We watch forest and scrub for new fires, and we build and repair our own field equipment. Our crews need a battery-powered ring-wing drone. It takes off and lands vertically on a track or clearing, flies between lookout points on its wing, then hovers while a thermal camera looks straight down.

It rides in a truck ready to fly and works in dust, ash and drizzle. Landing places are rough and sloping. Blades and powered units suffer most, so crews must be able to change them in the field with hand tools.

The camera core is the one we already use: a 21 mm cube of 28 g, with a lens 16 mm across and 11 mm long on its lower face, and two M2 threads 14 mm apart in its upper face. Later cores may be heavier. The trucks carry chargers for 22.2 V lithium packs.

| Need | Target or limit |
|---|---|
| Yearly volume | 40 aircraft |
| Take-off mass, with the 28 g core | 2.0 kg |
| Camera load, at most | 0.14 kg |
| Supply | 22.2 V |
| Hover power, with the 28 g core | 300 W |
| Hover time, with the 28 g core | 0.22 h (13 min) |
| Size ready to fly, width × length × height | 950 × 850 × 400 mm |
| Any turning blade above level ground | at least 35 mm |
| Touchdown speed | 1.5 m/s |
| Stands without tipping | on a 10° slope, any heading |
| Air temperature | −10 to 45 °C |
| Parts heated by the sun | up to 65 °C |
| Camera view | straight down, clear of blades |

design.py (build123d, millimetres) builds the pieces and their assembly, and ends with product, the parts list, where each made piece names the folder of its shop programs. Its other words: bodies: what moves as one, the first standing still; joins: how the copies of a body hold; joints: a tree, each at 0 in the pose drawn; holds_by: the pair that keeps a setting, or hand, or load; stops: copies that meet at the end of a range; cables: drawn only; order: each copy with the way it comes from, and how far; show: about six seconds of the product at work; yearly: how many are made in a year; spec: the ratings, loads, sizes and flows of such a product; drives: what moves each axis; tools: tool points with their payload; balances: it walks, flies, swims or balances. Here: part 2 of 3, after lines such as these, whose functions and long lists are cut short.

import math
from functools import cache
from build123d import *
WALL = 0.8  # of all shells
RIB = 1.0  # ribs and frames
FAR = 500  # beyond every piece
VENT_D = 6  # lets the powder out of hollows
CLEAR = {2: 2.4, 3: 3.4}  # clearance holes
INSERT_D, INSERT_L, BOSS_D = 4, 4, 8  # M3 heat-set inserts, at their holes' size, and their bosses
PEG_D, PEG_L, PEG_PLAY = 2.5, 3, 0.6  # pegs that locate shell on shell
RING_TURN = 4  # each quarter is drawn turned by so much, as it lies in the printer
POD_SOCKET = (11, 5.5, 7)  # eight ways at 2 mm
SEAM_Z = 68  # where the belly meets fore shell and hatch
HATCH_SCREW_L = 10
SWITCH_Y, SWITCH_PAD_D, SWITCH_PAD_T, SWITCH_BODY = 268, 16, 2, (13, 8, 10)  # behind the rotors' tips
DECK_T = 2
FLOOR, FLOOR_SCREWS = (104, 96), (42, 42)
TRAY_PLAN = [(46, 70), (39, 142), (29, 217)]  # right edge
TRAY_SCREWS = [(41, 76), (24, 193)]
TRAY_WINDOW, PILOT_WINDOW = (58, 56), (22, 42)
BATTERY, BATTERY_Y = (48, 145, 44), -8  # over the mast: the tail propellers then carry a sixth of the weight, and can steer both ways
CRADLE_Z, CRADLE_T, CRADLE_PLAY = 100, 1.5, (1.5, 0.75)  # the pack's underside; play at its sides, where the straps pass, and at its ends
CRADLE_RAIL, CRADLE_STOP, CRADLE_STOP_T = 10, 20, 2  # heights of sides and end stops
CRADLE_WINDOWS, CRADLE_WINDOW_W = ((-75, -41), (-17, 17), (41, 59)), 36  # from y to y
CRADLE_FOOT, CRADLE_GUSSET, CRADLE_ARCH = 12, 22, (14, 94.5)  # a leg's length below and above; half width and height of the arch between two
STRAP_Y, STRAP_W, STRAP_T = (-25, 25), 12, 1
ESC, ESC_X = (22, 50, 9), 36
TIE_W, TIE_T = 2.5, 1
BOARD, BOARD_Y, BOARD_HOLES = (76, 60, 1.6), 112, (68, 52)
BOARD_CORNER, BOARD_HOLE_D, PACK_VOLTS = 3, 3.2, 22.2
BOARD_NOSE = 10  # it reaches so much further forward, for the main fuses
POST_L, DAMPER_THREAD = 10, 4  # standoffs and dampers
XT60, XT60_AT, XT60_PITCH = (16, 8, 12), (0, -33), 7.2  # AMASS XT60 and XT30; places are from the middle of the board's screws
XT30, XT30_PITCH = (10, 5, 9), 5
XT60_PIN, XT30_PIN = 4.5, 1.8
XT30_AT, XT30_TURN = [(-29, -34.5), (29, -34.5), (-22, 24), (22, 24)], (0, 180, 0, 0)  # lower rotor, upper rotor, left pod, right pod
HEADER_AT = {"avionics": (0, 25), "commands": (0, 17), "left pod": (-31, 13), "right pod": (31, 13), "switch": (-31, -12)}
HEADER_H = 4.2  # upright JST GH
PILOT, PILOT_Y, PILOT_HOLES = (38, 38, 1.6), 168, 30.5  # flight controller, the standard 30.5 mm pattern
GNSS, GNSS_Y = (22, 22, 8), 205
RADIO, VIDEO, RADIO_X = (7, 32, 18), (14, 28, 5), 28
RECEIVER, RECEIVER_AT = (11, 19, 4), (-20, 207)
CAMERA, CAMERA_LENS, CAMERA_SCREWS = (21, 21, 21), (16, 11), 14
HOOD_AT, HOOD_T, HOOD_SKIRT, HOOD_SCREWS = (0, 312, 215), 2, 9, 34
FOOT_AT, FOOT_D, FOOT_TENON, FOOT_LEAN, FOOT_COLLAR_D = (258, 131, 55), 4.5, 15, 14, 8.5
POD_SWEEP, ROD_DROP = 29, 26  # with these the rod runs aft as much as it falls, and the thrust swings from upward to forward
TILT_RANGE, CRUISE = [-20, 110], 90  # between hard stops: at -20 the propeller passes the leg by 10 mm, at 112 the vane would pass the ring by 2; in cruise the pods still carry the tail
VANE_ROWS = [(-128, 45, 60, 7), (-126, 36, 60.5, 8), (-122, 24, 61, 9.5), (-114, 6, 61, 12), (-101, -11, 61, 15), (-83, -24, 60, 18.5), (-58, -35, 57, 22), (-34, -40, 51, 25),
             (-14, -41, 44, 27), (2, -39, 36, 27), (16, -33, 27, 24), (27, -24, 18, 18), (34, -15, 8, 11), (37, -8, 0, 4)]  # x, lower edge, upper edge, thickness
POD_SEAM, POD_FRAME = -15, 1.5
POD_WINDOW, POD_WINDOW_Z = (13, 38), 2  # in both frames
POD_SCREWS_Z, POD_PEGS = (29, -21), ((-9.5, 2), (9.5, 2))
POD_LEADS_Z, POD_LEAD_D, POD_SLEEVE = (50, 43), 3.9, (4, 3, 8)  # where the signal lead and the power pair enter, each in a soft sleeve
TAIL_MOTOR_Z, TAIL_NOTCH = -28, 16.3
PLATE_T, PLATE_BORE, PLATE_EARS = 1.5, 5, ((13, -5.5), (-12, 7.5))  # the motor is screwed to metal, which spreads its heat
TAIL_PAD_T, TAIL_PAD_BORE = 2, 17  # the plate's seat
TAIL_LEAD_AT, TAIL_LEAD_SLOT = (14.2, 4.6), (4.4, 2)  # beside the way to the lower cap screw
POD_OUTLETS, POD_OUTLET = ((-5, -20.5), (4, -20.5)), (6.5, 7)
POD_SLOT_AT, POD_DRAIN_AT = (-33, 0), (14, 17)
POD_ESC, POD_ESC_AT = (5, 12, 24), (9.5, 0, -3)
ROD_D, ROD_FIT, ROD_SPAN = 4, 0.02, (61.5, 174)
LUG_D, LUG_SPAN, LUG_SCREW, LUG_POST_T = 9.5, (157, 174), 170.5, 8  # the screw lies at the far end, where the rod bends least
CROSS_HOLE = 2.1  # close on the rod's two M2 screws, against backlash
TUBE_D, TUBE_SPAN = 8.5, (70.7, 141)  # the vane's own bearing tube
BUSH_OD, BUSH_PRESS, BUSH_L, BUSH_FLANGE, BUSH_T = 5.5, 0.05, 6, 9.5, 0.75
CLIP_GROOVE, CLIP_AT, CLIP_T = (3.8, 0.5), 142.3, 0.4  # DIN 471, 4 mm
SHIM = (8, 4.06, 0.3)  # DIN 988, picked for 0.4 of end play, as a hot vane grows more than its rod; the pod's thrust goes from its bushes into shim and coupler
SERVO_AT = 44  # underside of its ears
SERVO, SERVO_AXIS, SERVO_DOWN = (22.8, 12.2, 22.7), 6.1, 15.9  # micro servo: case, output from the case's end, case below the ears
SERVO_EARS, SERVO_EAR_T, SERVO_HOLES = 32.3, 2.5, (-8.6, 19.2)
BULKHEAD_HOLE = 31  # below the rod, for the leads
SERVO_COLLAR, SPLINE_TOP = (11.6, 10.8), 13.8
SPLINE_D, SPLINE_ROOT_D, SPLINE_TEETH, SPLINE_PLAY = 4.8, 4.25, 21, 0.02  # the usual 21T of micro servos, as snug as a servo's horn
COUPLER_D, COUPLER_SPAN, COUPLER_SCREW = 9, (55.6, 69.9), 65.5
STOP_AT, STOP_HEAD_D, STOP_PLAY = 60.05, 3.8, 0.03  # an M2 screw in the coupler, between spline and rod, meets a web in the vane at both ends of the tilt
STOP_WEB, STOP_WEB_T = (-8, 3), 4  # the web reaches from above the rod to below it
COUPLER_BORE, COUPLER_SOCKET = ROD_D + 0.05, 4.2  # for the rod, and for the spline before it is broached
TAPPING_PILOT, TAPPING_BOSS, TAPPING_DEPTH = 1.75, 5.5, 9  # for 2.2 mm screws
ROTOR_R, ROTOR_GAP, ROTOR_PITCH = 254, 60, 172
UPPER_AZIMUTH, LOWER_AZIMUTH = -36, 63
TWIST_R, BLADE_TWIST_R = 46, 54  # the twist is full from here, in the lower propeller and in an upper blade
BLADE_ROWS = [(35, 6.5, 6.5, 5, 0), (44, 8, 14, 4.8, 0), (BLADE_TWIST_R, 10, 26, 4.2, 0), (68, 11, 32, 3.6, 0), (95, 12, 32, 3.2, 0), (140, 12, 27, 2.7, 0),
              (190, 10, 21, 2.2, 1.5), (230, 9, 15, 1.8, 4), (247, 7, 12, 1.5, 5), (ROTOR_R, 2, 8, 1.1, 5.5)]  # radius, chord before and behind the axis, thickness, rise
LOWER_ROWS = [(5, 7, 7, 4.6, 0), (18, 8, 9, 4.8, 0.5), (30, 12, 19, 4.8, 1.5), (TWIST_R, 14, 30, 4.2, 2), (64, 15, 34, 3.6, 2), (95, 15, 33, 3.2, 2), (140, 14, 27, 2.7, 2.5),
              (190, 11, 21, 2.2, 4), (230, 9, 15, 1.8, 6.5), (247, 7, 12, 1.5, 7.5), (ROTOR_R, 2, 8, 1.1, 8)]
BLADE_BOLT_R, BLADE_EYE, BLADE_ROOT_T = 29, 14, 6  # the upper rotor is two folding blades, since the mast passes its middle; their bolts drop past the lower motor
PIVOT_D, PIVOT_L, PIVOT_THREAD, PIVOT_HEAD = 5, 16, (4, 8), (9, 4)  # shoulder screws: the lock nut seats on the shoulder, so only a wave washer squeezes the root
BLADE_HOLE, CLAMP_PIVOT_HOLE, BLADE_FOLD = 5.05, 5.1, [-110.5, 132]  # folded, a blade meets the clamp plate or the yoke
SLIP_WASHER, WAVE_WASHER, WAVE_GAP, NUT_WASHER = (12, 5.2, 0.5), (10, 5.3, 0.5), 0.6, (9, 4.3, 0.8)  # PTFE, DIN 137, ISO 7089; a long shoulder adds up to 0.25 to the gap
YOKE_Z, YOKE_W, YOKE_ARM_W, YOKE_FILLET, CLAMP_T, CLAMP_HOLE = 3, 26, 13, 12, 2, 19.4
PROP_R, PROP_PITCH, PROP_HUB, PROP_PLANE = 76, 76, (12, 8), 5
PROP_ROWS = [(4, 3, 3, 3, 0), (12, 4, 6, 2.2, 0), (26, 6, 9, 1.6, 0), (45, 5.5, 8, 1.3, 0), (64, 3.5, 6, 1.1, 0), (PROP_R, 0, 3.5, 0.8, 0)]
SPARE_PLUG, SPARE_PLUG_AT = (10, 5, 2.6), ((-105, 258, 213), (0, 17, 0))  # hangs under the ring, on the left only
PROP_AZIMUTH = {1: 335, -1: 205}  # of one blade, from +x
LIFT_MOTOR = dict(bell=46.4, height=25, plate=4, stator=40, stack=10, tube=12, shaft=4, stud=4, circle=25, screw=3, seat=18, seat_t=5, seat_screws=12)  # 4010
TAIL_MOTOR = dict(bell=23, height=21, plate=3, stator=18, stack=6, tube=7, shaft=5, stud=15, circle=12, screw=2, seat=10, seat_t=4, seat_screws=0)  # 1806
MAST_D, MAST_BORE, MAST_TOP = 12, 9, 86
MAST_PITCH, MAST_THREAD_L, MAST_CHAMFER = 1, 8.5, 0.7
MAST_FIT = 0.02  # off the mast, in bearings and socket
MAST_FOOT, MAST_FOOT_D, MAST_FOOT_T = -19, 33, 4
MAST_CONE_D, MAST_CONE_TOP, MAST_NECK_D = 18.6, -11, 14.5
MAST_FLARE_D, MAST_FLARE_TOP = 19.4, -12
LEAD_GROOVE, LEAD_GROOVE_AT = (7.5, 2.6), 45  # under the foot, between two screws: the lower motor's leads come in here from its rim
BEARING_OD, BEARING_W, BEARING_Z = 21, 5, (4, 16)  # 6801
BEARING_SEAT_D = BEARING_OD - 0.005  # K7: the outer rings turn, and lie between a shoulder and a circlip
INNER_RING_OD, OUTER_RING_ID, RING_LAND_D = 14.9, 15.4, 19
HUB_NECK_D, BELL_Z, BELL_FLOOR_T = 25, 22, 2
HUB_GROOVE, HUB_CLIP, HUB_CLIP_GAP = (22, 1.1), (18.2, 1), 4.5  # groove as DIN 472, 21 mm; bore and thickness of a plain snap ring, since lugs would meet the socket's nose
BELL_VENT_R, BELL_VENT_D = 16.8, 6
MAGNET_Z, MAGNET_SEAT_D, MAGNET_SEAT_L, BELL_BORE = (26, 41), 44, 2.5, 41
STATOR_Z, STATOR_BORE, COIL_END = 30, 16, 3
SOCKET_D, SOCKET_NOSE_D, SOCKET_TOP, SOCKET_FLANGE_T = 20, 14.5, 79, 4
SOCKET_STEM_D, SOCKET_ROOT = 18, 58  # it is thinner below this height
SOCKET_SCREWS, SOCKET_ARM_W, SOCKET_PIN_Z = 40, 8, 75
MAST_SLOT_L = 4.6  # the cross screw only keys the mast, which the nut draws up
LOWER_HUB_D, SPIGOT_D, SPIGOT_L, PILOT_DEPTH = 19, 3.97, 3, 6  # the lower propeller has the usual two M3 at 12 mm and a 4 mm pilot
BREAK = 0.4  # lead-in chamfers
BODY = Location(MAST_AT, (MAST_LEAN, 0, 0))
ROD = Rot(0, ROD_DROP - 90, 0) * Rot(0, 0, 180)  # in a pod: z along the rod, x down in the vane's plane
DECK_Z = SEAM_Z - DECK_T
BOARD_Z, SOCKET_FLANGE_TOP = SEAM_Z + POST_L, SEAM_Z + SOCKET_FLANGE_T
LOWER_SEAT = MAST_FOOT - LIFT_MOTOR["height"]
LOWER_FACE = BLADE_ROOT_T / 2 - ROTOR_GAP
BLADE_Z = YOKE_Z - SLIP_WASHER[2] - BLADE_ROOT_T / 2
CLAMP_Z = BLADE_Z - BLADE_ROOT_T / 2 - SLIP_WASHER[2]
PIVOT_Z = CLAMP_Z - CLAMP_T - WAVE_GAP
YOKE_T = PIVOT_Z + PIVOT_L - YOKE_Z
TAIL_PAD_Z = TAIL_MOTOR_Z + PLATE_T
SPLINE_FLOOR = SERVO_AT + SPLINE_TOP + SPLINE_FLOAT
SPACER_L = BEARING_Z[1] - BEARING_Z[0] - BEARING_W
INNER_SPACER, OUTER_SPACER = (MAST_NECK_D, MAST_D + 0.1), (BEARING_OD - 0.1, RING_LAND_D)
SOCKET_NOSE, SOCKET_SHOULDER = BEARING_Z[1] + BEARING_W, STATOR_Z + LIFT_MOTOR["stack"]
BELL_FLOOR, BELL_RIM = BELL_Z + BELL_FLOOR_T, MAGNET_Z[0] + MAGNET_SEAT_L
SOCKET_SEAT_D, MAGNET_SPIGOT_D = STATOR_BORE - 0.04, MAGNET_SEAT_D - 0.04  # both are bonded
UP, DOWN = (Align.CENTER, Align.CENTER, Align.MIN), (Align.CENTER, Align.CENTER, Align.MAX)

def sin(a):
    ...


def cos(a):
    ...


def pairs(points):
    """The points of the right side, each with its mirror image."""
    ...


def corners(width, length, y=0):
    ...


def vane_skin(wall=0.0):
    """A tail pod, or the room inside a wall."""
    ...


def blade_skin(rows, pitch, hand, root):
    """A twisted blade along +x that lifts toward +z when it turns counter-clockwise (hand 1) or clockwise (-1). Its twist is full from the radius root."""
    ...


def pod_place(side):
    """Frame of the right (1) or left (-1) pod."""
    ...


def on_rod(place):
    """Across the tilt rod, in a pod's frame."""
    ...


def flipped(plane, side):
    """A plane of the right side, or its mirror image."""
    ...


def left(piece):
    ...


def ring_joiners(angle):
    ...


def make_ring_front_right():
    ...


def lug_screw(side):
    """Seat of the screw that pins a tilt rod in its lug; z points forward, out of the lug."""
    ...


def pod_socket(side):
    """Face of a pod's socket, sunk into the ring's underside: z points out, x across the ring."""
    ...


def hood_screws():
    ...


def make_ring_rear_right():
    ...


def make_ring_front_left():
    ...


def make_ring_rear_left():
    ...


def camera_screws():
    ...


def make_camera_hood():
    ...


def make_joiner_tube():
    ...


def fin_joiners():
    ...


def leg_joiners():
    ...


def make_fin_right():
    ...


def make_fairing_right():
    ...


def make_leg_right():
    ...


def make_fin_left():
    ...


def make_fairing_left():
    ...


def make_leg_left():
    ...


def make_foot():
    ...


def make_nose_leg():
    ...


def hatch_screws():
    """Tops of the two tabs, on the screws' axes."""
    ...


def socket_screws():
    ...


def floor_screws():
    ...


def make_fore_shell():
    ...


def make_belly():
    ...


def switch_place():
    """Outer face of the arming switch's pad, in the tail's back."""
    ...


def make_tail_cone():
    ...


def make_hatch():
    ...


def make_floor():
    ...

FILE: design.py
def make_battery_cradle():
    """A tub for the pack, with a stop at each end, on four legs over the mast's top."""
    bay = [size + 2 * play for size, play in zip(BATTERY, CRADLE_PLAY)]
    side, under, instep = bay[0] / 2 + CRADLE_T, CRADLE_Z - CRADLE_T, SEAM_Z + DECK_T
    inner, outer, near = FLOOR_SCREWS[0] - CRADLE_FOOT / 2, FLOOR_SCREWS[0] + CRADLE_FOOT / 2, FLOOR_SCREWS[1] - CRADLE_FOOT / 2
    with BuildPart() as leg:
        with Locations((*FLOOR_SCREWS, SEAM_Z)):
            Box(CRADLE_FOOT, CRADLE_FOOT, DECK_T, align=UP)
            Hole(CLEAR[3] / 2)
        with BuildSketch(Plane.XZ.offset(-near)):
            Polygon((inner, instep), (outer, instep), (side, CRADLE_Z), (0, CRADLE_Z), (0, CRADLE_ARCH[1]), CRADLE_ARCH, align=None)
        extrude(amount=-CRADLE_T)
        with BuildLine() as gusset:
            Polyline((inner + CRADLE_T, near, instep), (inner + CRADLE_T, near + CRADLE_FOOT, instep), (side, near + CRADLE_GUSSET, under), (side, near, under), close=True)
        extrude(Face(gusset.wire()), amount=CRADLE_T, dir=(-1, 0, 0))
    with BuildPart() as cradle:
        with Locations((0, BATTERY_Y, under)):
            Box(2 * side, bay[1] + 2 * CRADLE_STOP_T, CRADLE_T + CRADLE_STOP, align=UP)
        fillet(cradle.edges().filter_by(Axis.Z), CRADLE_T)
        with Locations((0, BATTERY_Y, CRADLE_Z)):
            Box(*bay, CRADLE_STOP, align=UP, mode=Mode.SUBTRACT)
        with BuildSketch(Plane.YZ):
            with Locations((BATTERY_Y, CRADLE_Z + CRADLE_STOP)):
                Trapezoid(bay[1] - CRADLE_STOP_T, CRADLE_STOP - CRADLE_RAIL, 30, rotation=180, align=(Align.CENTER, Align.MIN))
        extrude(amount=side, both=True, mode=Mode.SUBTRACT)
        with BuildSketch(Plane.XY.offset(under)):
            for start, end in CRADLE_WINDOWS:
                with Locations((0, (start + end) / 2)):
                    RectangleRounded(CRADLE_WINDOW_W, end - start, 6)
            with Locations(*pairs([((BATTERY[0] + CRADLE_PLAY[0]) / 2, y) for y in STRAP_Y])):
                Rectangle(CRADLE_PLAY[0], STRAP_W + 1)
        extrude(amount=CRADLE_T, mode=Mode.SUBTRACT)
        with PolarLocations(0, 2):
            add([leg.part, left(leg.part)])
    return cradle.part


def board_posts():
    return corners(*BOARD_HOLES, BOARD_Y)


def pilot_posts():
    return corners(PILOT_HOLES, PILOT_HOLES, PILOT_Y)


def tray_holes():
    return pairs(TRAY_SCREWS) + board_posts() + pilot_posts()


def tray_outline():
    with BuildSketch() as plan:
        Polygon(*TRAY_PLAN, *[(-x, y) for x, y in TRAY_PLAN[::-1]], align=None)
        fillet(plan.vertices(), 5)
        with Locations((0, BOARD_Y)):
            RectangleRounded(*TRAY_WINDOW, 8, mode=Mode.SUBTRACT)
        with Locations((0, PILOT_Y)):
            RectangleRounded(*PILOT_WINDOW, 5, mode=Mode.SUBTRACT)
    return plan.sketch


def make_tray():
    with BuildPart() as tray:
        extrude(tray_outline(), amount=-DECK_T)
        with Locations(*tray_holes()):
            Hole(CLEAR[3] / 2)
    return tray.part


def make_power_board():
    with BuildPart() as board:
        with BuildSketch():
            with Locations((0, -BOARD_NOSE / 2)):
                RectangleRounded(BOARD[0], BOARD[1] + BOARD_NOSE, BOARD_CORNER)
            with Locations(*corners(*BOARD_HOLES)):
                Circle(BOARD_HOLE_D / 2, mode=Mode.SUBTRACT)
            for places, pitch, pin in (([XT60_AT], XT60_PITCH, XT60_PIN), (XT30_AT, XT30_PITCH, XT30_PIN)):
                with Locations(*places):
                    with GridLocations(pitch, 0, 2, 1):
                        Circle(pin / 2, mode=Mode.SUBTRACT)
        extrude(amount=BOARD[2])
    return board.part


# ---- rotor head

def turned(profile):
    """The section through the axis z of a turned piece, from (diameter, height)."""
    with BuildSketch(Plane.XZ) as section:
        Polygon(*[(d / 2, z) for d, z in profile], align=None)
    return section.sketch


def make_mast():
    shank = MAST_D - MAST_FIT
    with BuildPart() as mast:
        revolve(turned([(MAST_FLARE_D, MAST_FOOT), (MAST_FOOT_D, MAST_FOOT), (MAST_FOOT_D, MAST_FOOT + MAST_FOOT_T), (MAST_CONE_D, MAST_FOOT + MAST_FOOT_T), (MAST_NECK_D, MAST_CONE_TOP),
                        (MAST_NECK_D, BEARING_Z[0]), (shank, BEARING_Z[0]), (shank, MAST_TOP), (MAST_BORE, MAST_TOP), (MAST_BORE, MAST_FLARE_TOP)]), Axis.Z)
        chamfer(mast.edges().group_by(Axis.Z)[-1].sort_by(SortBy.RADIUS)[-1], MAST_CHAMFER)
        chamfer(mast.edges().group_by(Axis.Z)[-1].sort_by(SortBy.RADIUS)[0], BREAK)
        with PolarLocations(LIFT_MOTOR["circle"] / 2, 4):
            Hole(CLEAR[3] / 2)
        with Locations(Location((0, 0, MAST_FOOT), (0, 0, LEAD_GROOVE_AT))):
            Box(MAST_FOOT_D, *LEAD_GROOVE, align=(Align.MIN, Align.CENTER, Align.MIN), mode=Mode.SUBTRACT)
        with BuildSketch(Plane.XZ):
            with Locations((0, SOCKET_PIN_Z)):
                SlotOverall(MAST_SLOT_L, CLEAR[3], rotation=90)
        extrude(amount=-MAST_D, mode=Mode.SUBTRACT)
    return mast.part


def socket_flange():
    with BuildSketch() as cross:
        for angle in (45, -45):
            SlotCenterToCenter(SOCKET_SCREWS * math.sqrt(2), SOCKET_ARM_W, rotation=angle)
        fillet(cross.vertices().sort_by_distance((0, 0, 0))[:4], 12)
        Circle(SOCKET_SEAT_D / 2, mode=Mode.SUBTRACT)  # the stem passes here
    return cross.sketch


def make_mast_socket():
    with BuildPart() as socket:
        revolve(turned([(MAST_D, SOCKET_NOSE), (SOCKET_NOSE_D, SOCKET_NOSE), (SOCKET_NOSE_D, STATOR_Z - 2), (SOCKET_SEAT_D, STATOR_Z), (SOCKET_SEAT_D, SOCKET_SHOULDER),
                        (SOCKET_STEM_D, SOCKET_SHOULDER), (SOCKET_STEM_D, SOCKET_ROOT - 2), (SOCKET_D, SOCKET_ROOT), (SOCKET_D, SOCKET_TOP), (MAST_D, SOCKET_TOP)]), Axis.Z)
        chamfer([socket.edges().group_by(Axis.Z)[0].sort_by(SortBy.RADIUS)[0], socket.edges().group_by(Axis.Z)[-1].sort_by(SortBy.RADIUS)[-1]], BREAK)
        extrude(socket_flange().moved(Pos(0, 0, SEAM_Z)), amount=SOCKET_FLANGE_T, dir=(0, 0, 1))
        with Locations(*[(x, y, SOCKET_FLANGE_TOP) for x, y in socket_screws()]):
            Hole(CLEAR[3] / 2)
        with Locations(Location((0, 0, SOCKET_PIN_Z), (-90, 0, 0))):
            Cylinder(3 / 2, SOCKET_D, align=UP, mode=Mode.SUBTRACT)
    return socket.part


def yoke_outline():
    """Plan of the upper hub's yoke and of its clamp plate."""
    with BuildSketch() as plan:
        Circle(YOKE_W / 2)
        SlotCenterToCenter(2 * BLADE_BOLT_R, YOKE_ARM_W)
        fillet(plan.vertices().sort_by_distance((0, 0, 0))[:4], YOKE_FILLET)
    return plan.sketch


def make_upper_hub():
    low, top, groove = YOKE_Z, BELL_FLOOR, SOCKET_NOSE
    bell, seat, rim = LIFT_MOTOR["bell"], MAGNET_SPIGOT_D, BELL_RIM
    with BuildPart() as hub:
        extrude(yoke_outline().moved(Pos(0, 0, low)), amount=YOKE_T, dir=(0, 0, 1))
        revolve(turned([(0, low + YOKE_T), (HUB_NECK_D, low + YOKE_T), (HUB_NECK_D, BELL_Z), (bell, BELL_Z), (bell, MAGNET_Z[0]), (seat, MAGNET_Z[0]), (seat, rim), (BELL_BORE, rim), (BELL_BORE, top), (0, top)]), Axis.Z)
        revolve(turned([(0, low), (RING_LAND_D, low), (RING_LAND_D, BEARING_Z[0]), (BEARING_SEAT_D, BEARING_Z[0]), (BEARING_SEAT_D, groove), (HUB_GROOVE[0], groove), (HUB_GROOVE[0], groove + HUB_GROOVE[1]),
                        (BEARING_SEAT_D, groove + HUB_GROOVE[1]), (BEARING_SEAT_D, top - BREAK), (BEARING_SEAT_D + 2 * BREAK, top), (0, top)]), Axis.Z, mode=Mode.SUBTRACT)
        with Locations((0, 0, BELL_Z)):
            with PolarLocations(BELL_VENT_R, 6, 30):
                Cylinder(BELL_VENT_D / 2, BELL_FLOOR_T, align=UP, mode=Mode.SUBTRACT)
        with Locations((0, 0, low)):
            with PolarLocations(BLADE_BOLT_R, 2):
                Cylinder(PIVOT_D / 2, YOKE_T, align=UP, mode=Mode.SUBTRACT)
    return hub.part


def hub_screws():
    return pairs([(LIFT_MOTOR["seat_screws"] / 2, 0)])


def make_lower_hub():
    pilot, spigot, tip, floor = LIFT_MOTOR["shaft"], SPIGOT_D, LOWER_FACE - SPIGOT_L, LOWER_SEAT - PILOT_DEPTH
    with BuildPart() as hub:
        revolve(turned([(0, tip), (spigot, tip), (spigot, LOWER_FACE), (LOWER_HUB_D, LOWER_FACE), (LOWER_HUB_D, LOWER_SEAT), (pilot, LOWER_SEAT), (pilot, floor), (0, floor)]), Axis.Z)
        chamfer(hub.edges().group_by(Axis.Z)[0] + hub.edges().group_by(Axis.Z)[-1], BREAK)
        with Locations(*[(x, y, LOWER_SEAT) for x, y in hub_screws()]):
            Hole(CLEAR[3] / 2)
    return hub.part


def make_propeller_washer():
    with BuildPart() as washer:
        Cylinder(LOWER_HUB_D / 2, CLAMP_T, align=UP)
        with Locations(*hub_screws()):
            Hole(CLEAR[3] / 2)
    return washer.part


def make_clamp_plate():
    with BuildPart() as plate:
        extrude(yoke_outline(), amount=CLAMP_T, dir=(0, 0, 1))
        Hole(CLAMP_HOLE / 2)
        with PolarLocations(BLADE_BOLT_R, 2):
            Hole(CLAMP_PIVOT_HOLE / 2)
    return plate.part


def sleeve(outside, bore, length):
    with BuildPart() as ring:
        with BuildSketch():
            Circle(outside / 2)
            Circle(bore / 2, mode=Mode.SUBTRACT)
        extrude(amount=length)
    return ring.part


def make_inner_spacer():
    return sleeve(*INNER_SPACER, SPACER_L)


def make_outer_spacer():
    return sleeve(*OUTER_SPACER, SPACER_L)


# ---- tail pods

def pod_frame(start):
    """A frame across the pod, beside its seam, with the window that servo and leads pass."""
    with BuildPart() as frame:
        with BuildSketch(Plane.YZ.offset(start)):
            Rectangle(FAR, FAR)
            with Locations((0, POD_WINDOW_Z)):
                RectangleRounded(*POD_WINDOW, 1, mode=Mode.SUBTRACT)
        extrude(amount=POD_FRAME)
    return frame.part


def at_pod_seam(points):
    return [Plane.YZ.offset(POD_SEAM).location * Pos(y, z) for y, z in points]


def lead_entries():
    """At the vane's inner tip; z points in, beside the rod."""
    return [Location((VANE_ROWS[0][0], 0, z), (0, 90 + ROD_DROP, 0)) for z in POD_LEADS_Z]


def make_vane():
    wall, middle = SERVO_AT + SERVO_EAR_T, SERVO[0] / 2 - SERVO_AXIS
    screws = at_pod_seam((0, z) for z in POD_SCREWS_Z)
    with BuildPart() as inside:
        with BuildSketch(on_rod(wall)):
            Rectangle(FAR, FAR)
        extrude(amount=RIB)  # the servo's bulkhead
        with Locations(on_rod(wall)):
            with Locations(*[(x, 0) for x in SERVO_HOLES]):
                Cylinder(TAPPING_BOSS / 2, TAPPING_DEPTH, align=UP)
            with Locations((middle, 0)):
                Box(SERVO[0] + 0.5, SERVO[1] + 0.5, 3 * TAPPING_DEPTH, mode=Mode.SUBTRACT)
            with Locations((BULKHEAD_HOLE, 0)):
                Cylinder(VENT_D * 0.75, 3 * RIB, mode=Mode.SUBTRACT)
        with Locations(on_rod(TUBE_SPAN[0])):
            Cylinder(TUBE_D / 2, TUBE_SPAN[1] - TUBE_SPAN[0], align=UP)
            Box(TUBE_D - 2, FAR, 2 * RIB, align=UP)  # carries the inner bush
        with BuildSketch(on_rod(STOP_AT)):
            with Locations((sum(STOP_WEB) / 2, 0)):
                Rectangle(STOP_WEB[1] - STOP_WEB[0], FAR)
            Circle(COUPLER_D / 2 + 0.6, mode=Mode.SUBTRACT)  # coupler and inner bush pass here
            for way in (1, -1):  # the stop screw's head at both ends of its swing
                Rectangle(FAR, STOP_HEAD_D + 2 * STOP_PLAY, rotation=way * (TILT_RANGE[1] - TILT_RANGE[0]) / 2, align=(Align.MIN, Align.CENTER), mode=Mode.SUBTRACT)
        extrude(amount=STOP_WEB_T / 2, both=True)
        add(pod_frame(POD_SEAM - POD_FRAME))
        with Locations(*screws):
            Cylinder(TAPPING_BOSS / 2, TAPPING_DEPTH, align=DOWN)
    with BuildPart() as room:
        add(vane_skin(WALL))
        add(inside.part, mode=Mode.SUBTRACT)
    with BuildPart() as vane:
        add(vane_skin())
        with Locations(on_rod(TUBE_SPAN[1])):
            Cylinder(BUSH_FLANGE / 2, 4 * BUSH_L, align=DOWN)
            Cylinder(BUSH_FLANGE / 2 + 2, BUSH_L, align=UP, mode=Mode.SUBTRACT)
        split(bisect_by=Plane.YZ.offset(POD_SEAM), keep=Keep.BOTTOM)
        add(room.part, mode=Mode.SUBTRACT)
        with Locations(on_rod(sum(TUBE_SPAN) / 2)):
            Cylinder(BUSH_OD / 2, TUBE_SPAN[1] - TUBE_SPAN[0] + 1, mode=Mode.SUBTRACT)
        with Locations(on_rod(wall)):
            with Locations(*[(x, 0) for x in SERVO_HOLES]):
                Cylinder(TAPPING_PILOT / 2, TAPPING_DEPTH, align=UP, mode=Mode.SUBTRACT)
        with Locations(*screws):
            Cylinder(TAPPING_PILOT / 2, TAPPING_DEPTH, align=DOWN, mode=Mode.SUBTRACT)
        with Locations(*at_pod_seam(POD_PEGS)):
            Cylinder((PEG_D + PEG_PLAY) / 2, PEG_L + PEG_PLAY, align=DOWN, mode=Mode.SUBTRACT)
        with Locations(*lead_entries()):
            Cylinder(POD_LEAD_D / 2, 70, mode=Mode.SUBTRACT)
        with BuildSketch(Plane.XZ):
            with Locations(POD_SLOT_AT):
                SlotOverall(5, 1.5, rotation=-35)
        extrude(amount=FAR, both=True, mode=Mode.SUBTRACT)
    return vane.part


def plate_outline():
    """Plan of a tail motor's plate: the motor's disc, and an ear for each screw that holds it to the pod."""
    with BuildSketch() as plan:
        Circle(TAIL_MOTOR["bell"] / 2)
        for x, y in PLATE_EARS:
            SlotCenterPoint((x / 2, y / 2), (x, y), TAPPING_BOSS)
    return plan.sketch


def tail_motor_screws():
    return [tuple(at.position)[:2] for at in polar(TAIL_MOTOR["circle"] / 2, 4, 45)]


def make_motor_plate():
    with BuildPart() as plate:
        extrude(plate_outline(), amount=PLATE_T, dir=(0, 0, 1))
        Hole(PLATE_BORE / 2)
        with Locations(*tail_motor_screws(), *PLATE_EARS):
            Hole(CLEAR[2] / 2)
    return plate.part


def make_motor_cap():
    ears, screws = [(x, y, TAIL_PAD_Z) for x, y in PLATE_EARS], at_pod_seam((0, z) for z in POD_SCREWS_Z)
    with BuildPart() as room:
        add(vane_skin(WALL))
        add(pod_frame(POD_SEAM), mode=Mode.SUBTRACT)
        split(bisect_by=Plane.XY.offset(TAIL_PAD_Z + TAIL_PAD_T))
        with Locations((POD_ESC_AT[0] + POD_ESC[0] / 2 + RIB / 2, 0, POD_ESC_AT[2])):
            Box(RIB, FAR, POD_ESC[2], mode=Mode.SUBTRACT)  # carries the speed controller
        with Locations(*ears):
            Cylinder(TAPPING_BOSS / 2, TAPPING_DEPTH + RIB, align=UP, mode=Mode.SUBTRACT)
    with BuildPart() as cap:
        add(vane_skin())
        split(bisect_by=Plane.YZ.offset(POD_SEAM))
        with Locations((TAIL_NOTCH, 0, TAIL_PAD_Z)):
            Box(FAR, FAR, FAR, align=(Align.MAX, Align.CENTER, Align.MAX), mode=Mode.SUBTRACT)
        add(room.part, mode=Mode.SUBTRACT)
        with Locations((0, 0, TAIL_PAD_Z)):
            Cylinder(TAIL_MOTOR["bell"] / 2, TAIL_PAD_T - 0.5, align=UP)
            Cylinder(TAIL_PAD_BORE / 2, 3 * TAIL_PAD_T, mode=Mode.SUBTRACT)
        with Locations(*ears):
            Cylinder(TAPPING_PILOT / 2, TAPPING_DEPTH, align=UP, mode=Mode.SUBTRACT)
        with BuildSketch(Plane.XY.offset(TAIL_PAD_Z)):
            with Locations(TAIL_LEAD_AT):
                SlotOverall(*TAIL_LEAD_SLOT, rotation=90)
        extrude(amount=TAIL_PAD_T + RIB, mode=Mode.SUBTRACT)
        with Locations(*screws):
            Cylinder(CLEAR[2] / 2, 3 * POD_FRAME, mode=Mode.SUBTRACT)
            with Locations((0, 0, POD_FRAME)):
                Cylinder(TAPPING_BOSS / 2 - 0.25, FAR, align=UP, mode=Mode.SUBTRACT)  # the driver's way
        with BuildSketch(Plane.XZ):
            with Locations(*POD_OUTLETS):
                RectangleRounded(*POD_OUTLET, 1)
            with Locations(POD_DRAIN_AT):
                Circle(0.8)
        extrude(amount=FAR, both=True, mode=Mode.SUBTRACT)
        with Locations(*at_pod_seam(POD_PEGS)):
            Cylinder(PEG_D / 2, PEG_L, align=DOWN)
    return cap.part


def make_tilt_rod():
    with BuildPart() as rod:
        with Locations((0, 0, ROD_SPAN[0])):
            Cylinder((ROD_D - ROD_FIT) / 2, ROD_SPAN[1] - ROD_SPAN[0], align=UP)
        chamfer(rod.edges().filter_by(GeomType.CIRCLE), BREAK)
        add(sleeve(2 * ROD_D, *CLIP_GROOVE).moved(Pos(0, 0, CLIP_AT)), mode=Mode.SUBTRACT)
        with Locations(Location((0, 0, COUPLER_SCREW), (0, 90, 0)), Location((0, 0, LUG_SCREW), (90, 0, 0))):
            Hole(2 / 2)
    return rod.part


def spline(play=0.0):
    """Corners of the servo's spline, grown by play."""
    radii = [(SPLINE_D + play) / 2, (SPLINE_ROOT_D + play) / 2] * SPLINE_TEETH
    return [(r * cos(180 * k / SPLINE_TEETH), r * sin(180 * k / SPLINE_TEETH)) for k, r in enumerate(radii)]


def spline_socket():
    return spline(SPLINE_PLAY)


def make_coupler():
    (low, high), socket, bore = COUPLER_SPAN, COUPLER_SOCKET, COUPLER_BORE
    with BuildPart() as coupler:
        revolve(turned([(socket, low), (COUPLER_D, low), (COUPLER_D, high), (bore, high), (bore, SPLINE_FLOOR), (socket, SPLINE_FLOOR)]), Axis.Z)
        chamfer(coupler.edges().group_by(Axis.Z)[0] + coupler.edges().group_by(Axis.Z)[-1], BREAK / 2)
        with BuildSketch(Plane.XY.offset(low)):
            Polygon(*spline_socket(), align=None)
        extrude(amount=SPLINE_FLOOR - low, mode=Mode.SUBTRACT)
        with Locations(Location((0, 0, COUPLER_SCREW), (0, 90, 0))):
            Hole(CROSS_HOLE / 2)
        with Locations(*[Pos(0, 0, STOP_AT) * Rot(0, 0, way * sum(TILT_RANGE) / 2) * Rot(0, 90, 0) for way in (1, -1)]):
            Cylinder(2 / 2, COUPLER_D, align=UP, mode=Mode.SUBTRACT)  # for the stop screw, in a right or a left pod
    return coupler.part


# ---- bought parts

def cap_screw(d, length):  # ISO 4762
    head, key = {2: (3.8, 1.5), 3: (5.5, 2.5)}[d]
    with BuildPart() as screw:
        Cylinder(head / 2, d, align=UP)
        Cylinder(d / 2, length, align=DOWN)
        with BuildSketch(Plane.XY.offset(d)):
            RegularPolygon(key / 2, 6, major_radius=False)
        extrude(amount=-d / 2, mode=Mode.SUBTRACT)
    return screw.part


def button_screw(d, length):  # ISO 7380
    head, key = {3: (5.7, 2)}[d]
    with BuildPart() as screw:
        revolve(turned([(0, -length), (d, -length), (d, 0), (head, 0), (head, 0.1 * d), (0.85 * head, 0.3 * d), (0.5 * head, 0.55 * d), (0, 0.55 * d)]), Axis.Z)
        with BuildSketch(Plane.XY.offset(0.55 * d)):
            RegularPolygon(key / 2, 6, major_radius=False)
        extrude(amount=-0.35 * d, mode=Mode.SUBTRACT)
    return screw.part


def make_tapping_screw():  # 2.2 x 9.5
    with BuildPart() as screw:
        revolve(turned([(0, -9.5), (0.4, -9.5), (2.2, -7.75), (2.2, 0), (4.2, 0), (4.2, 1), (2.8, 1.8), (0, 1.8)]), Axis.Z)
    return screw.part


def make_insert():
    with BuildPart() as insert:
        Cylinder(INSERT_D / 2, INSERT_L, align=DOWN)
        Hole(3 / 2)
    return insert.part


def hexagon(flats, bore, height, collar=0):
    with BuildPart() as nut:
        with BuildSketch():
            RegularPolygon(flats / 2, 6, major_radius=False)
        extrude(amount=height)
        Cylinder(flats / 2 - 0.3, height + collar, align=UP)
        Hole(bore / 2)
    return nut.part


def make_pivot_screw():
    (d, length), (head, high), neck = PIVOT_THREAD, PIVOT_HEAD, 1.2
    with BuildPart() as screw:
        revolve(turned([(0, -PIVOT_L - length), (d, -PIVOT_L - length), (d, -PIVOT_L - neck), (d - 1, -PIVOT_L - neck), (d - 1, -PIVOT_L), (PIVOT_D - 0.02, -PIVOT_L), (PIVOT_D - 0.02, 0),
                        (head, 0), (head, high), (0, high)]), Axis.Z)
        with BuildSketch(Plane.XY.offset(high)):
            RegularPolygon(2.5 / 2, 6, major_radius=False)
        extrude(amount=-2.5, mode=Mode.SUBTRACT)
    return screw.part


def make_hub_circlip():
    with BuildPart() as clip:
        add(sleeve(HUB_GROOVE[0], *HUB_CLIP))
        Box(HUB_GROOVE[0], HUB_CLIP_GAP, 3 * HUB_CLIP[1], align=(Align.MIN, Align.CENTER, Align.CENTER), mode=Mode.SUBTRACT)
    return clip.part


def make_rod_circlip():  # DIN 471
    inner, lug, back, wide, gap = CLIP_GROOVE[0] / 2, 2.2, 0.9, 1.7, 0.8
    with BuildPart() as clip:
        with BuildSketch():
            with Locations((0, 0.2 * back)):
                Circle(inner + 0.8 * back)
            with Locations((0, -0.6 * inner)):
                Rectangle(2 * wide + gap, inner + lug, align=(Align.CENTER, Align.MAX))
            Circle(inner + lug, mode=Mode.INTERSECT)
            Circle(inner, mode=Mode.SUBTRACT)
            Rectangle(gap, 2 * (inner + lug), align=(Align.CENTER, Align.MAX), mode=Mode.SUBTRACT)
            with Locations(*pairs([((gap + wide) / 2, -inner - 1)])):
                Circle(1 / 2, mode=Mode.SUBTRACT)  # for the pliers
        extrude(amount=CLIP_T)
    return clip.part


def make_bush():
    bore, outside = ROD_D + 0.05, BUSH_OD + BUSH_PRESS
    with BuildPart() as bush:
        revolve(turned([(bore, BUSH_T - BUSH_L), (outside, BUSH_T - BUSH_L), (outside, 0), (BUSH_FLANGE, 0), (BUSH_FLANGE, BUSH_T), (bore, BUSH_T)]), Axis.Z)
    return bush.part


def make_damper():
    with BuildPart() as damper:
        Cylinder(7 / 2, POST_L, align=UP)
        with Locations(Location(), Location((0, 0, POST_L), (180, 0, 0))):
            Cylinder(3 / 2, DAMPER_THREAD, align=UP, mode=Mode.SUBTRACT)
    return damper.part


def motor_base(m, turn=0):
    """An outrunner's fixed part: its mounting face is z = 0."""
    with BuildPart() as base:
        Cylinder(m["bell"] / 2 - 0.5, m["plate"], align=UP)
        with Locations((0, 0, m["plate"] / 3)):
            with PolarLocations(m["bell"] / 2, 12, 15):
                Box(m["bell"] / 5, m["bell"] / 8, m["plate"], align=UP, mode=Mode.SUBTRACT)  # air gaps
        Cylinder(m["tube"] / 2, m["height"] - m["seat_t"] - 0.5, align=UP)
        Hole(m["tube"] / 5 + 0.1)
        with PolarLocations(m["circle"] / 2, 4, turn):
            Hole(m["screw"] / 2)
    return base.part

def windings(m, bore, low, end):
    """Twelve wound teeth; the stack begins at low, and the coils stand out by end."""
    with BuildPart() as stator:
        with Locations((0, 0, low + m["stack"] / 2)):
            Cylinder(m["stator"] / 2 - 1, m["stack"] + 2 * end)
            Cylinder(bore / 2 + m["stator"] / 16, 3 * m["stack"] + 2 * end, mode=Mode.SUBTRACT)
            Cylinder(m["stator"] / 2, m["stack"])
            Hole(bore / 2)
            with PolarLocations(m["stator"] * 0.45, 12, 15):
                Box(m["stator"] * 0.3, m["stator"] * 0.04, 2 * m["height"], mode=Mode.SUBTRACT)
    return stator.part


def motor_windings(m):
    end = (m["height"] - m["seat_t"] - m["plate"] - m["stack"]) / 2 - 0.75
    return windings(m, m["tube"], m["plate"] + 1 + end, end)


def motor_bell(m):
    top, gap, shaft = m["height"] - 1, m["stator"] + 0.5, m["tube"] * 0.4
    with BuildPart() as bell:
        revolve(turned([(0, 0.5), (shaft, 0.5), (shaft, m["height"] - m["seat_t"]), (m["seat"], m["height"] - m["seat_t"]), (m["seat"], top - 1.5), (gap, top - 1.5), (gap, m["plate"] + 0.5),
                        (m["bell"], m["plate"] + 0.5), (m["bell"], top - 0.6), (m["bell"] - 1.2, top), (m["seat"], top), (m["seat"], m["height"]), (m["shaft"], m["height"]),
                        (m["shaft"], m["height"] + m["stud"]), (0, m["height"] + m["stud"])]), Axis.Z)
        with Locations((0, 0, top)):
            with PolarLocations((m["seat"] + gap) / 4, 6):
                Cylinder((gap - m["seat"]) / 4 - 0.4, 4, mode=Mode.SUBTRACT)  # windows between the spokes
        if m["seat_screws"]:
            with Locations((0, 0, m["height"])):
                with PolarLocations(m["seat_screws"] / 2, 2):
                    Cylinder(m["screw"] / 2, m["seat_t"], align=DOWN, mode=Mode.SUBTRACT)
    return bell.part


def make_magnet_ring():
    (low, high), gap, step = MAGNET_Z, LIFT_MOTOR["stator"] + 0.5, MAGNET_Z[0] + MAGNET_SEAT_L + 0.5
    with BuildPart() as ring:
        revolve(turned([(MAGNET_SEAT_D, low), (LIFT_MOTOR["bell"], low), (LIFT_MOTOR["bell"], high), (gap, high), (gap, step), (MAGNET_SEAT_D, step)]), Axis.Z)
        with PolarLocations(gap / 2, 14):
            Box(3, 1.2, FAR, mode=Mode.SUBTRACT)  # between 14 magnets
    return ring.part


def make_upper_blade():
    with BuildPart() as blade:
        add(blade_skin(BLADE_ROWS, ROTOR_PITCH, 1, BLADE_TWIST_R))
        with BuildSketch():
            with Locations((BLADE_BOLT_R, 0)):
                Circle(BLADE_EYE / 2)
                Rectangle(BLADE_EYE / 2 + 0.5, BLADE_EYE, align=(Align.MIN, Align.CENTER))
                Circle(BLADE_HOLE / 2, mode=Mode.SUBTRACT)
        extrude(amount=BLADE_ROOT_T / 2, both=True)
    return blade.part


def make_lower_propeller():
    blade = blade_skin(LOWER_ROWS, ROTOR_PITCH, -1, TWIST_R)
    with BuildPart() as prop:
        Cylinder(LOWER_HUB_D / 2 + 0.5, BLADE_ROOT_T)
        with PolarLocations(0, 2):
            add(blade)
        Hole(LIFT_MOTOR["shaft"] / 2)
        with Locations(*hub_screws()):
            Hole(3.1 / 2)
    return prop.part


def propeller(hand):
    """Its seat is z = 0, and it hangs below."""
    blade = blade_skin(PROP_ROWS, PROP_PITCH, hand, PROP_ROWS[1][0])
    with BuildPart() as prop:
        Cylinder(PROP_HUB[0] / 2, PROP_HUB[1], align=DOWN)
        with Locations((0, 0, -PROP_PLANE)):
            with PolarLocations(0, 3):
                add(blade)
        Hole(TAIL_MOTOR["shaft"] / 2 + 0.05)
    return prop.part


def make_servo_case():
    middle = SERVO[0] / 2 - SERVO_AXIS
    with BuildPart() as case:
        with Locations((middle, 0, -SERVO_DOWN)):
            Box(*SERVO, align=UP)
        with BuildSketch():
            with Locations((middle, 0)):
                RectangleRounded(SERVO_EARS, SERVO[1], 1)
            with Locations(*[(x, 0) for x in SERVO_HOLES]):
                Circle(CLEAR[2] / 2, mode=Mode.SUBTRACT)
        extrude(amount=SERVO_EAR_T)
        Cylinder(SERVO_COLLAR[0] / 2, SERVO_COLLAR[1], align=UP)
        with Locations((SERVO_COLLAR[0] / 2 + 1, 0)):
            Cylinder(2.8, SERVO_COLLAR[1], align=UP)
        with Locations((0, 0, SERVO_COLLAR[1])):
            Cylinder(SPLINE_D / 2 + 0.1, 3, align=DOWN, mode=Mode.SUBTRACT)
    return case.part


def make_servo_output():
    with BuildPart() as output:
        with BuildSketch(Plane.XY.offset(SPLINE_TOP)):
            Polygon(*spline(), align=None)
        extrude(amount=SERVO_COLLAR[1] - SPLINE_TOP)
        with Locations((0, 0, SERVO_COLLAR[1])):
            Cylinder(SPLINE_D / 2, 2.9, align=DOWN)
        with Locations((0, 0, SPLINE_TOP)):
            Cylinder(2 / 2, 4.8, align=DOWN, mode=Mode.SUBTRACT)
    return output.part


def block(size, corner=1.0):
    """A cased or sleeved unit, standing on z = 0."""
    with BuildPart() as unit:
        Box(*size, align=UP)
        fillet(unit.edges().filter_by(Axis.Z), corner)
    return unit.part


def band(width, height, under, wide, thick):
    """A strap or tie round a unit and the deck under it; z = 0 is the deck's top."""
    with BuildPart() as loop:
        with BuildSketch(Plane.XZ):
            with Locations((0, (height - under) / 2)):
                RectangleRounded(width + 2 * thick, height + under + 2 * thick, thick)
                Rectangle(width, height + under, mode=Mode.SUBTRACT)
        extrude(amount=wide / 2, both=True)
    return loop.part


def keyed(width, depth):
    """Outline of a connector: two corners are cut off, so that it mates one way only."""
    with BuildSketch() as outline:
        Rectangle(width, depth)
        chamfer(outline.vertices().group_by(Axis.X)[0], depth / 4)
    return outline.sketch


def xt_socket(size):
    with BuildPart() as socket:
        extrude(keyed(*size[:2]), amount=size[2])
        extrude(keyed(size[0] - 1.5, size[1] - 1.5).moved(Pos(0, 0, size[2])), amount=-size[2] / 2, mode=Mode.SUBTRACT)
    return socket.part


def xt_plug(size):
    with BuildPart() as plug:
        extrude(keyed(*size[:2]), amount=size[2])
        extrude(keyed(size[0] - 1.46, size[1] - 1.46), amount=0.5 - size[2] / 2)  # a little tight in its socket
    return plug.part


def make_flight_controller():
    with BuildPart() as pilot:
        add(block(PILOT, 3))
        with GridLocations(PILOT_HOLES, PILOT_HOLES, 2, 2):
            Hole(1.6)
        with Locations((0, 0, PILOT[2])):
            Box(14, 14, 3, align=UP)  # a can over processor, gyroscopes and the barometer in its foam
            with PolarLocations(PILOT[0] / 2 - 3, 4):
                Box(4.5, 20, HEADER_H, align=UP)  # sockets
    return pilot.part


def make_camera():
    with BuildPart() as camera:
        Box(*CAMERA, align=DOWN)
        Cylinder(CAMERA_LENS[0] / 2, CAMERA[2] + CAMERA_LENS[1], align=DOWN)
        with GridLocations(CAMERA_SCREWS, 0, 2, 1):
            Cylinder(2 / 2, 4.5, align=DOWN, mode=Mode.SUBTRACT)
    return camera.part


def make_switch():
    """z = 0 is its shoulder behind the panel."""
    with BuildPart() as switch:
        Box(*SWITCH_BODY, align=DOWN)
        revolve(turned([(0, 0), (6, 0), (6, 7), (2.6, 7), (2.6, 9), (5, 9), (5, 16), (3, 17), (0, 17)]), Axis.Z)  # the lever is pulled before it moves
    return switch.part


# ---- places

SIDES = (1, -1)  # right, left
FLIP = Rot(180, 0, 0)
UPPER = BODY * Rot(0, 0, UPPER_AZIMUTH)
LOWER = BODY * Rot(0, 0, LOWER_AZIMUTH)
LOWER_MOTOR = Pos(0, 0, MAST_FOOT) * FLIP
TAIL_SEAT = TAIL_MOTOR_Z - TAIL_MOTOR["height"]
BOARD_TOP = BOARD_Z + BOARD[2]
DECK_SCREWS = pairs(TRAY_SCREWS)
CAMERA_SEAT = Pos(HOOD_AT) * Pos(0, 0, -HOOD_T)


def deck(x, y, z=SEAM_Z):
    return BODY * Pos(x, y, z)


def on_board(at, up=0):
    return deck(at[0], BOARD_Y + at[1], BOARD_TOP + up)


def drive_sockets(up=0):
    return [on_board(at, up) * Rot(0, 0, turn) for at, turn in zip(XT30_AT, XT30_TURN)]


def pivots(z):
    return [UPPER * at * Pos(0, 0, z) for at in polar(BLADE_BOLT_R, 2)]


def rod(side, place, down=0):
    return pod_place(side) * ROD * Pos(down, 0, place)


def stop_screw(side):
    """Seat of the screw that stops the tilt, on the coupler; z points outward."""
    return rod(side, STOP_AT) * Rot(0, 0, -side * sum(TILT_RANGE) / 2) * Pos(COUPLER_D / 2, 0) * Rot(0, 90, 0)


def tail_motor(side):
    return pod_place(side) * Pos(0, 0, TAIL_MOTOR_Z) * FLIP


def tail_propeller(side):
    return Pos(pod_place(side).position) * Pos(0, 0, TAIL_SEAT) * Rot(0, 0, PROP_AZIMUTH[side])


def joiner_places():
    """Abeam right and left, nose, tail, then fin and leg on the right and on the left."""
    planes = [flipped(p, side) for side in SIDES for p in ring_joiners(90)] + ring_joiners(0) + ring_joiners(180)
    return [p.location for p in planes + [flipped(p, side) for side in SIDES for p in fin_joiners() + leg_joiners()]]


def polar(radius, count, start=0):
    return [Pos(radius * cos(start + 360 * k / count), radius * sin(start + 360 * k / count)) for k in range(count)]


if __name__ == "__main__":
    joiner, foot, vane, motor_cap, motor_plate, tilt_rod, coupler = make_joiner_tube(), make_foot(), make_vane(), make_motor_cap(), make_motor_plate(), make_tilt_rod(), make_coupler()
    insert, m2x4, m2x5, m2x8, tapping = make_insert(), cap_screw(2, 4), cap_screw(2, 5), cap_screw(2, 8), make_tapping_screw()
    m3x5, m3x6, m3x8, m3x10, m3x25 = button_screw(3, 5), button_screw(3, 6), button_screw(3, 8), button_screw(3, HATCH_SCREW_L), cap_screw(3, 25)
    inner_ring, outer_ring = sleeve(INNER_RING_OD, MAST_D, BEARING_W), sleeve(BEARING_OD, OUTER_RING_ID, BEARING_W)
    upper_blade, pivot_screw, pivot_nut = make_upper_blade(), make_pivot_screw(), hexagon(7, PIVOT_THREAD[0], 3.2, 1.8)
    slip_washer, wave_washer, nut_washer = sleeve(*SLIP_WASHER), sleeve(*WAVE_WASHER), sleeve(*NUT_WASHER)
    bush, shim, rod_clip, lead_sleeve, prop_nut = make_bush(), sleeve(*SHIM), make_rod_circlip(), sleeve(*POD_SLEEVE), hexagon(8, 5, 4.7, 1.5)
    tail_base, tail_windings, tail_bell = motor_base(TAIL_MOTOR, 45), motor_windings(TAIL_MOTOR), motor_bell(TAIL_MOTOR)
    servo_case, servo_output, pod_esc, esc = make_servo_case(), make_servo_output(), block(POD_ESC, 0.5), block(ESC, 2)
    strap, tie = band(*BATTERY[::2], CRADLE_T, STRAP_W, STRAP_T), band(*ESC[::2], DECK_T, TIE_W, TIE_T)
    standoff, damper = hexagon(5.5, 3, POST_L), make_damper()
    xt30_socket, xt30_plug, harness_socket, harness_plug = xt_socket(XT30), xt_plug(XT30), xt_socket(POD_SOCKET), xt_plug(POD_SOCKET)
    assembly = Compound(children=[
        Rot(0, 0, RING_TURN) * make_ring_front_right(),  # Ring front right-1
        Rot(0, 0, -RING_TURN) * make_ring_front_left(),  # Ring front left-1
        Rot(0, 0, RING_TURN) * make_ring_rear_right(),  # Ring rear right-1
        Rot(0, 0, -RING_TURN) * make_ring_rear_left(),  # Ring rear left-1
        *[place * joiner for place in joiner_places()],  # Joiner tube
        *[pod_socket(side) * Pos(0, 0, -POD_SOCKET[2]) * harness_socket for side in SIDES],  # Pod socket
        *[pod_socket(side) * harness_plug for side in SIDES],  # Pod plug
        Location() * make_nose_leg(),  # Nose leg-1
        Location() * make_fairing_right(),  # Fin fairing right-1
        Location() * make_fairing_left(),  # Fin fairing left-1
        Location() * make_fin_right(),  # Fin right-1
        Location() * make_fin_left(),  # Fin left-1
        Location() * make_leg_right(),  # Leg right-1
        Location() * make_leg_left(),  # Leg left-1
        *[Location((side * FOOT_AT[0], *FOOT_AT[1:]), (0, 0, 90 - 90 * side)) * foot for side in SIDES],  # Foot
        BODY * make_fore_shell(),  # Fore shell-1
        BODY * make_belly(),  # Belly-1
        BODY * make_tail_cone(),  # Tail cone-1
        BODY * make_hatch(),  # Hatch-1
        *[deck(x, y, DECK_Z) * insert for x, y in floor_screws() + DECK_SCREWS],  # Insert
        *[deck(*at) * insert for at in hatch_screws()],  # Insert
        *[deck(x, y, DECK_Z) * insert for x, y in socket_screws()],  # Insert
        *[deck(*at) * Pos(0, 0, HATCH_SCREW_L - INSERT_L) * m3x10 for at in hatch_screws()],  # Hatch screw
        deck(0, 0) * make_floor(),  # Floor-1
        deck(0, 0) * make_tray(),  # Avionics tray-1
        *[deck(x, y) * m3x6 for x, y in DECK_SCREWS],  # Deck screw
        BODY * make_mast_socket(),  # Mast socket-1
        *[deck(x, y, SOCKET_FLANGE_TOP) * m3x10 for x, y in socket_screws()],  # Socket screw
        BODY * make_mast(),  # Mast-1
        deck(0, 0, SOCKET_TOP) * hexagon(18, MAST_D, 6),  # Mast nut-1
        deck(0, SOCKET_D / 2, SOCKET_PIN_Z) * Rot(-90, 0, 0) * cap_screw(3, 6),  # Mast cross screw-1
        BODY * windings(LIFT_MOTOR, STATOR_BORE, STATOR_Z, COIL_END),  # Upper stator-1
        UPPER * make_magnet_ring(),  # Upper magnet ring-1
        UPPER * make_upper_hub(),  # Upper hub-1
        *[deck(0, 0, z) * inner_ring for z in BEARING_Z],  # Bearing inner ring
        *[deck(0, 0, z) * outer_ring for z in BEARING_Z],  # Bearing outer ring
        deck(0, 0, BEARING_Z[0] + BEARING_W) * make_inner_spacer(),  # Inner spacer-1
        deck(0, 0, BEARING_Z[0] + BEARING_W) * make_outer_spacer(),  # Outer spacer-1
        deck(0, 0, BEARING_Z[1] + BEARING_W) * make_hub_circlip(),  # Hub circlip-1
        *[UPPER * Location((0, 0, BLADE_Z), (0, 0, turn)) * upper_blade for turn in (0, 180)],  # Upper blade
        *[at * slip_washer for z in (YOKE_Z - SLIP_WASHER[2], CLAMP_Z) for at in pivots(z)],  # Slip washer
        UPPER * Pos(0, 0, CLAMP_Z) * FLIP * make_clamp_plate(),  # Clamp plate-1
        *[at * wave_washer for at in pivots(PIVOT_Z)],  # Wave washer
        *[at * FLIP * pivot_screw for at in pivots(PIVOT_Z)],  # Blade bolt
        *[at * nut_washer for at in pivots(PIVOT_Z + PIVOT_L)],  # Blade nut washer
        *[at * pivot_nut for at in pivots(PIVOT_Z + PIVOT_L + NUT_WASHER[2])],  # Blade nut
        BODY * LOWER_MOTOR * motor_base(LIFT_MOTOR),  # Lower motor base-1
        BODY * LOWER_MOTOR * motor_windings(LIFT_MOTOR),  # Lower motor windings-1
        LOWER * LOWER_MOTOR * motor_bell(LIFT_MOTOR),  # Lower motor bell-1
        *[deck(0, 0, MAST_FOOT + MAST_FOOT_T) * at * m3x8 for at in polar(LIFT_MOTOR["circle"] / 2, 4)],  # Lower motor screw
        LOWER * make_lower_hub(),  # Lower hub-1
        LOWER * Pos(0, 0, -ROTOR_GAP) * make_lower_propeller(),  # Lower propeller-1
        LOWER * Pos(0, 0, LOWER_FACE - BLADE_ROOT_T - CLAMP_T) * make_propeller_washer(),  # Propeller washer-1
        *[LOWER * Pos(x, y, LOWER_FACE - BLADE_ROOT_T - CLAMP_T) * FLIP * m3x25 for x, y in hub_screws()],  # Hub screw
        *[pod_place(side) * vane for side in SIDES],  # Vane
        *[pod_place(side) * motor_cap for side in SIDES],  # Motor cap
        *[pod_place(side) * at * Pos(0, 0, POD_FRAME) * tapping for side in SIDES for at in at_pod_seam((0, z) for z in POD_SCREWS_Z)],  # Cap screw
        *[place * bush for side in SIDES for place in (rod(side, TUBE_SPAN[0]) * FLIP, rod(side, TUBE_SPAN[1]))],  # Bush
        *[rod(side, 0) * tilt_rod for side in SIDES],  # Tilt rod
        *[rod(side, CLIP_AT - SHIM[2]) * shim for side in SIDES],  # Rod shim
        *[rod(side, CLIP_AT + 0.05) * rod_clip for side in SIDES],  # Rod circlip
        *[pod_place(side) * at * lead_sleeve for side in SIDES for at in lead_entries()],  # Lead sleeve
        *[lug_screw(side) * m2x8 for side in SIDES],  # Lug screw
        *[rod(side, 0) * coupler for side in SIDES],  # Servo coupler
        *[rod(side, COUPLER_SCREW, COUPLER_D / 2) * Rot(0, 90, 0) * m2x8 for side in SIDES],  # Coupler screw
        *[stop_screw(side) * m2x4 for side in SIDES],  # Stop screw
        *[rod(side, SERVO_AT) * servo_case for side in SIDES],  # Servo case
        *[rod(side, SERVO_AT) * servo_output for side in SIDES],  # Servo output
        *[rod(side, SERVO_AT, x) * FLIP * tapping for side in SIDES for x in SERVO_HOLES],  # Servo screw
        *[tail_motor(side) * tail_base for side in SIDES],  # Tail motor base
        *[tail_motor(side) * tail_windings for side in SIDES],  # Tail motor windings
        *[tail_motor(side) * tail_bell for side in SIDES],  # Tail motor bell
        *[pod_place(side) * Pos(0, 0, TAIL_MOTOR_Z) * motor_plate for side in SIDES],  # Motor plate
        *[pod_place(side) * Pos(x, y, TAIL_PAD_Z) * m2x4 for side in SIDES for x, y in tail_motor_screws()],  # Tail motor screw
        *[pod_place(side) * Pos(x, y, TAIL_MOTOR_Z) * FLIP * tapping for side in SIDES for x, y in PLATE_EARS],  # Plate screw
        *[pod_place(side) * Pos(POD_ESC_AT) * Pos(0, 0, -POD_ESC[2] / 2) * pod_esc for side in SIDES],  # Tail speed controller
        tail_propeller(1) * propeller(-1),  # Tail propeller right-1
        tail_propeller(-1) * propeller(1),  # Tail propeller left-1
        *[tail_propeller(side) * Pos(0, 0, -PROP_HUB[1]) * FLIP * prop_nut for side in SIDES],  # Propeller nut
        BODY * make_battery_cradle(),  # Battery cradle-1
        *[deck(x, y, SEAM_Z + DECK_T) * m3x8 for x, y in floor_screws()],  # Cradle screw
        deck(0, BATTERY_Y, CRADLE_Z) * block(BATTERY, 3),  # Battery-1
        *[deck(0, y, CRADLE_Z) * strap for y in STRAP_Y],  # Battery strap
        *[deck(side * ESC_X, 0) * esc for side in SIDES],  # Rotor speed controller
        *[deck(side * ESC_X, 0) * tie for side in SIDES],  # Cable tie
        *[deck(x, y) * standoff for x, y in board_posts()],  # Standoff
        *[deck(x, y) * damper for x, y in pilot_posts()],  # Damper
        *[deck(x, y, DECK_Z) * FLIP * m3x5 for x, y in board_posts() + pilot_posts()],  # Post screw
        deck(0, BOARD_Y, BOARD_Z) * make_power_board(),  # Power board-1
        deck(0, PILOT_Y, BOARD_Z) * make_flight_controller(),  # Flight controller-1
        *[deck(x, y, BOARD_TOP) * m3x5 for x, y in board_posts() + pilot_posts()],  # Board screw
        on_board(XT60_AT) * xt_socket(XT60),  # Battery socket-1
        on_board(XT60_AT, XT60[2]) * xt_plug(XT60),  # Battery plug-1
        *[at * xt30_socket for at in drive_sockets()],  # Drive socket
        *[at * xt30_plug for at in drive_sockets(XT30[2])],  # Drive plug
        Pos(HOOD_AT) * make_camera_hood(),  # Camera hood-1
        CAMERA_SEAT * make_camera(),  # Thermal camera-1
        *[Pos(HOOD_AT) * Pos(x, y) * m2x5 for x, y in camera_screws()],  # Camera screw
        *[at * Pos(0, 0, -HOOD_T) * FLIP * tapping for at in hood_screws()],  # Hood screw
        deck(-RADIO_X, PILOT_Y) * block(VIDEO),  # Video transmitter-1
        deck(0, GNSS_Y) * block(GNSS),  # Satellite receiver-1
        deck(RADIO_X, PILOT_Y) * block(RADIO),  # Telemetry radio-1
        deck(*RECEIVER_AT) * block(RECEIVER),  # Control receiver-1
        BODY * switch_place() * Pos(0, 0, -SWITCH_PAD_T) * make_switch(),  # Arming switch-1
        BODY * switch_place() * hexagon(8, 6, 2),  # Switch nut-1
        Location(*SPARE_PLUG_AT) * block(SPARE_PLUG, 0.4),  # Spare servo plug-1
    ])


# ---- cables

def where(place, x=0.0, y=0.0, z=0.0):
    return (place * Pos(x, y, z)).position


def toward(place, x, y, z):
    return where(place, x, y, z) - place.position


def numbers(vector):
    return [round(v, 3) for v in vector]


MAST_UP = toward(BODY, 0, 0, 1)


def lead(d, colour, *points):
    """A cable through points (body, place, direction); without a direction it runs on from neighbour to neighbour."""
    through = []
    for k, (body, at, *way) in enumerate(points):
        way = way[0] if way else (at - points[k - 1][1]).normalized() + (points[k + 1][1] - at).normalized()
        through.append([body, numbers(at), numbers(way.normalized())])
    return {"d": d, "finish": colour + " rubber", "through": through}


def hull_point(x, y, z, *way):
    return ("airframe", where(BODY, x, y, z), *([toward(BODY, *way)] if way else []))


def arch(start, end, rise=0.55):
    """Straight up from one terminal, over, and down onto another."""
    span = math.dist(start[:2], end[:2])
    top = ((start[0] + end[0]) / 2, (start[1] + end[1]) / 2, max((start[2] + end[2]) / 2 + rise * span, max(start[2], end[2]) + 0.35 * span))
    return [hull_point(*start, 0, 0, 1), hull_point(*top, end[0] - start[0], end[1] - start[1], 0), hull_point(*end, 0, 0, -1)]


def low_arch(start, end, top):
    """The same, level at the height top."""
    way = Vector(end[0] - start[0], end[1] - start[1]).normalized()
    over = lambda at, run: hull_point(at[0] + run * way.X, at[1] + run * way.Y, top, *way)
    return [hull_point(*start, 0, 0, 1), over(start, top - start[2]), over(end, end[2] - top), hull_point(*end, 0, 0, -1)]


def header(name):
    return (HEADER_AT[name][0], BOARD_Y + HEADER_AT[name][1], BOARD_TOP)


def pilot_socket(x, y):
    return (x, PILOT_Y + y, BOARD_TOP + HEADER_H)


def drive_plug(k, pole):
    return (XT30_AT[k][0] + pole * cos(XT30_TURN[k]) * XT30_PITCH / 2, BOARD_Y + XT30_AT[k][1], BOARD_TOP + 2 * XT30[2])


def esc_pad(side, x, y):
    return (side * ESC_X + x, y, SEAM_Z + ESC[2])


def pod_point(side, x, y, z, *way):
    return (POD[side], where(pod_place(side), x, y, z), *([toward(pod_place(side), *way)] if way else []))


def fixed_point(place, x, y, z, *way):
    return ("airframe", where(place, x, y, z), *([toward(place, *way)] if way else []))


def to_lower_motor(k):
    """From the rim of its base round into the groove under the mast's foot, and up the bore. k: its place among the three."""
    groove, rim, level = BODY * Rot(0, 0, LEAD_GROOVE_AT), BODY * Rot(0, 0, LEAD_GROOVE_AT + 50), MAST_FOOT + LEAD_GROOVE[1] / 2
    beside, bore = 2.3 * k, MAST_FLARE_TOP + 2
    return [fixed_point(rim, LIFT_MOTOR["bell"] / 2 - 0.5, -beside, MAST_FOOT - 2.7, 1, 0, 0), fixed_point(BODY * Rot(0, 0, LEAD_GROOVE_AT + 25), 37 - beside, 0, MAST_FOOT - 0.5, 0, -1, 0.1),
            fixed_point(groove, LIFT_MOTOR["bell"] / 2, beside, level, -1, 0, 0), fixed_point(groove, 8.5, beside, level, -1, 0, 0), fixed_point(groove, 1, beside, bore, 0, 0, 1),
            *low_arch(tuple(where(Rot(0, 0, LEAD_GROOVE_AT), 1, beside, MAST_TOP)), esc_pad(-1, -k * ESC_PADS[0], ESC_PADS[1]), MAST_TOP + 7.5)]
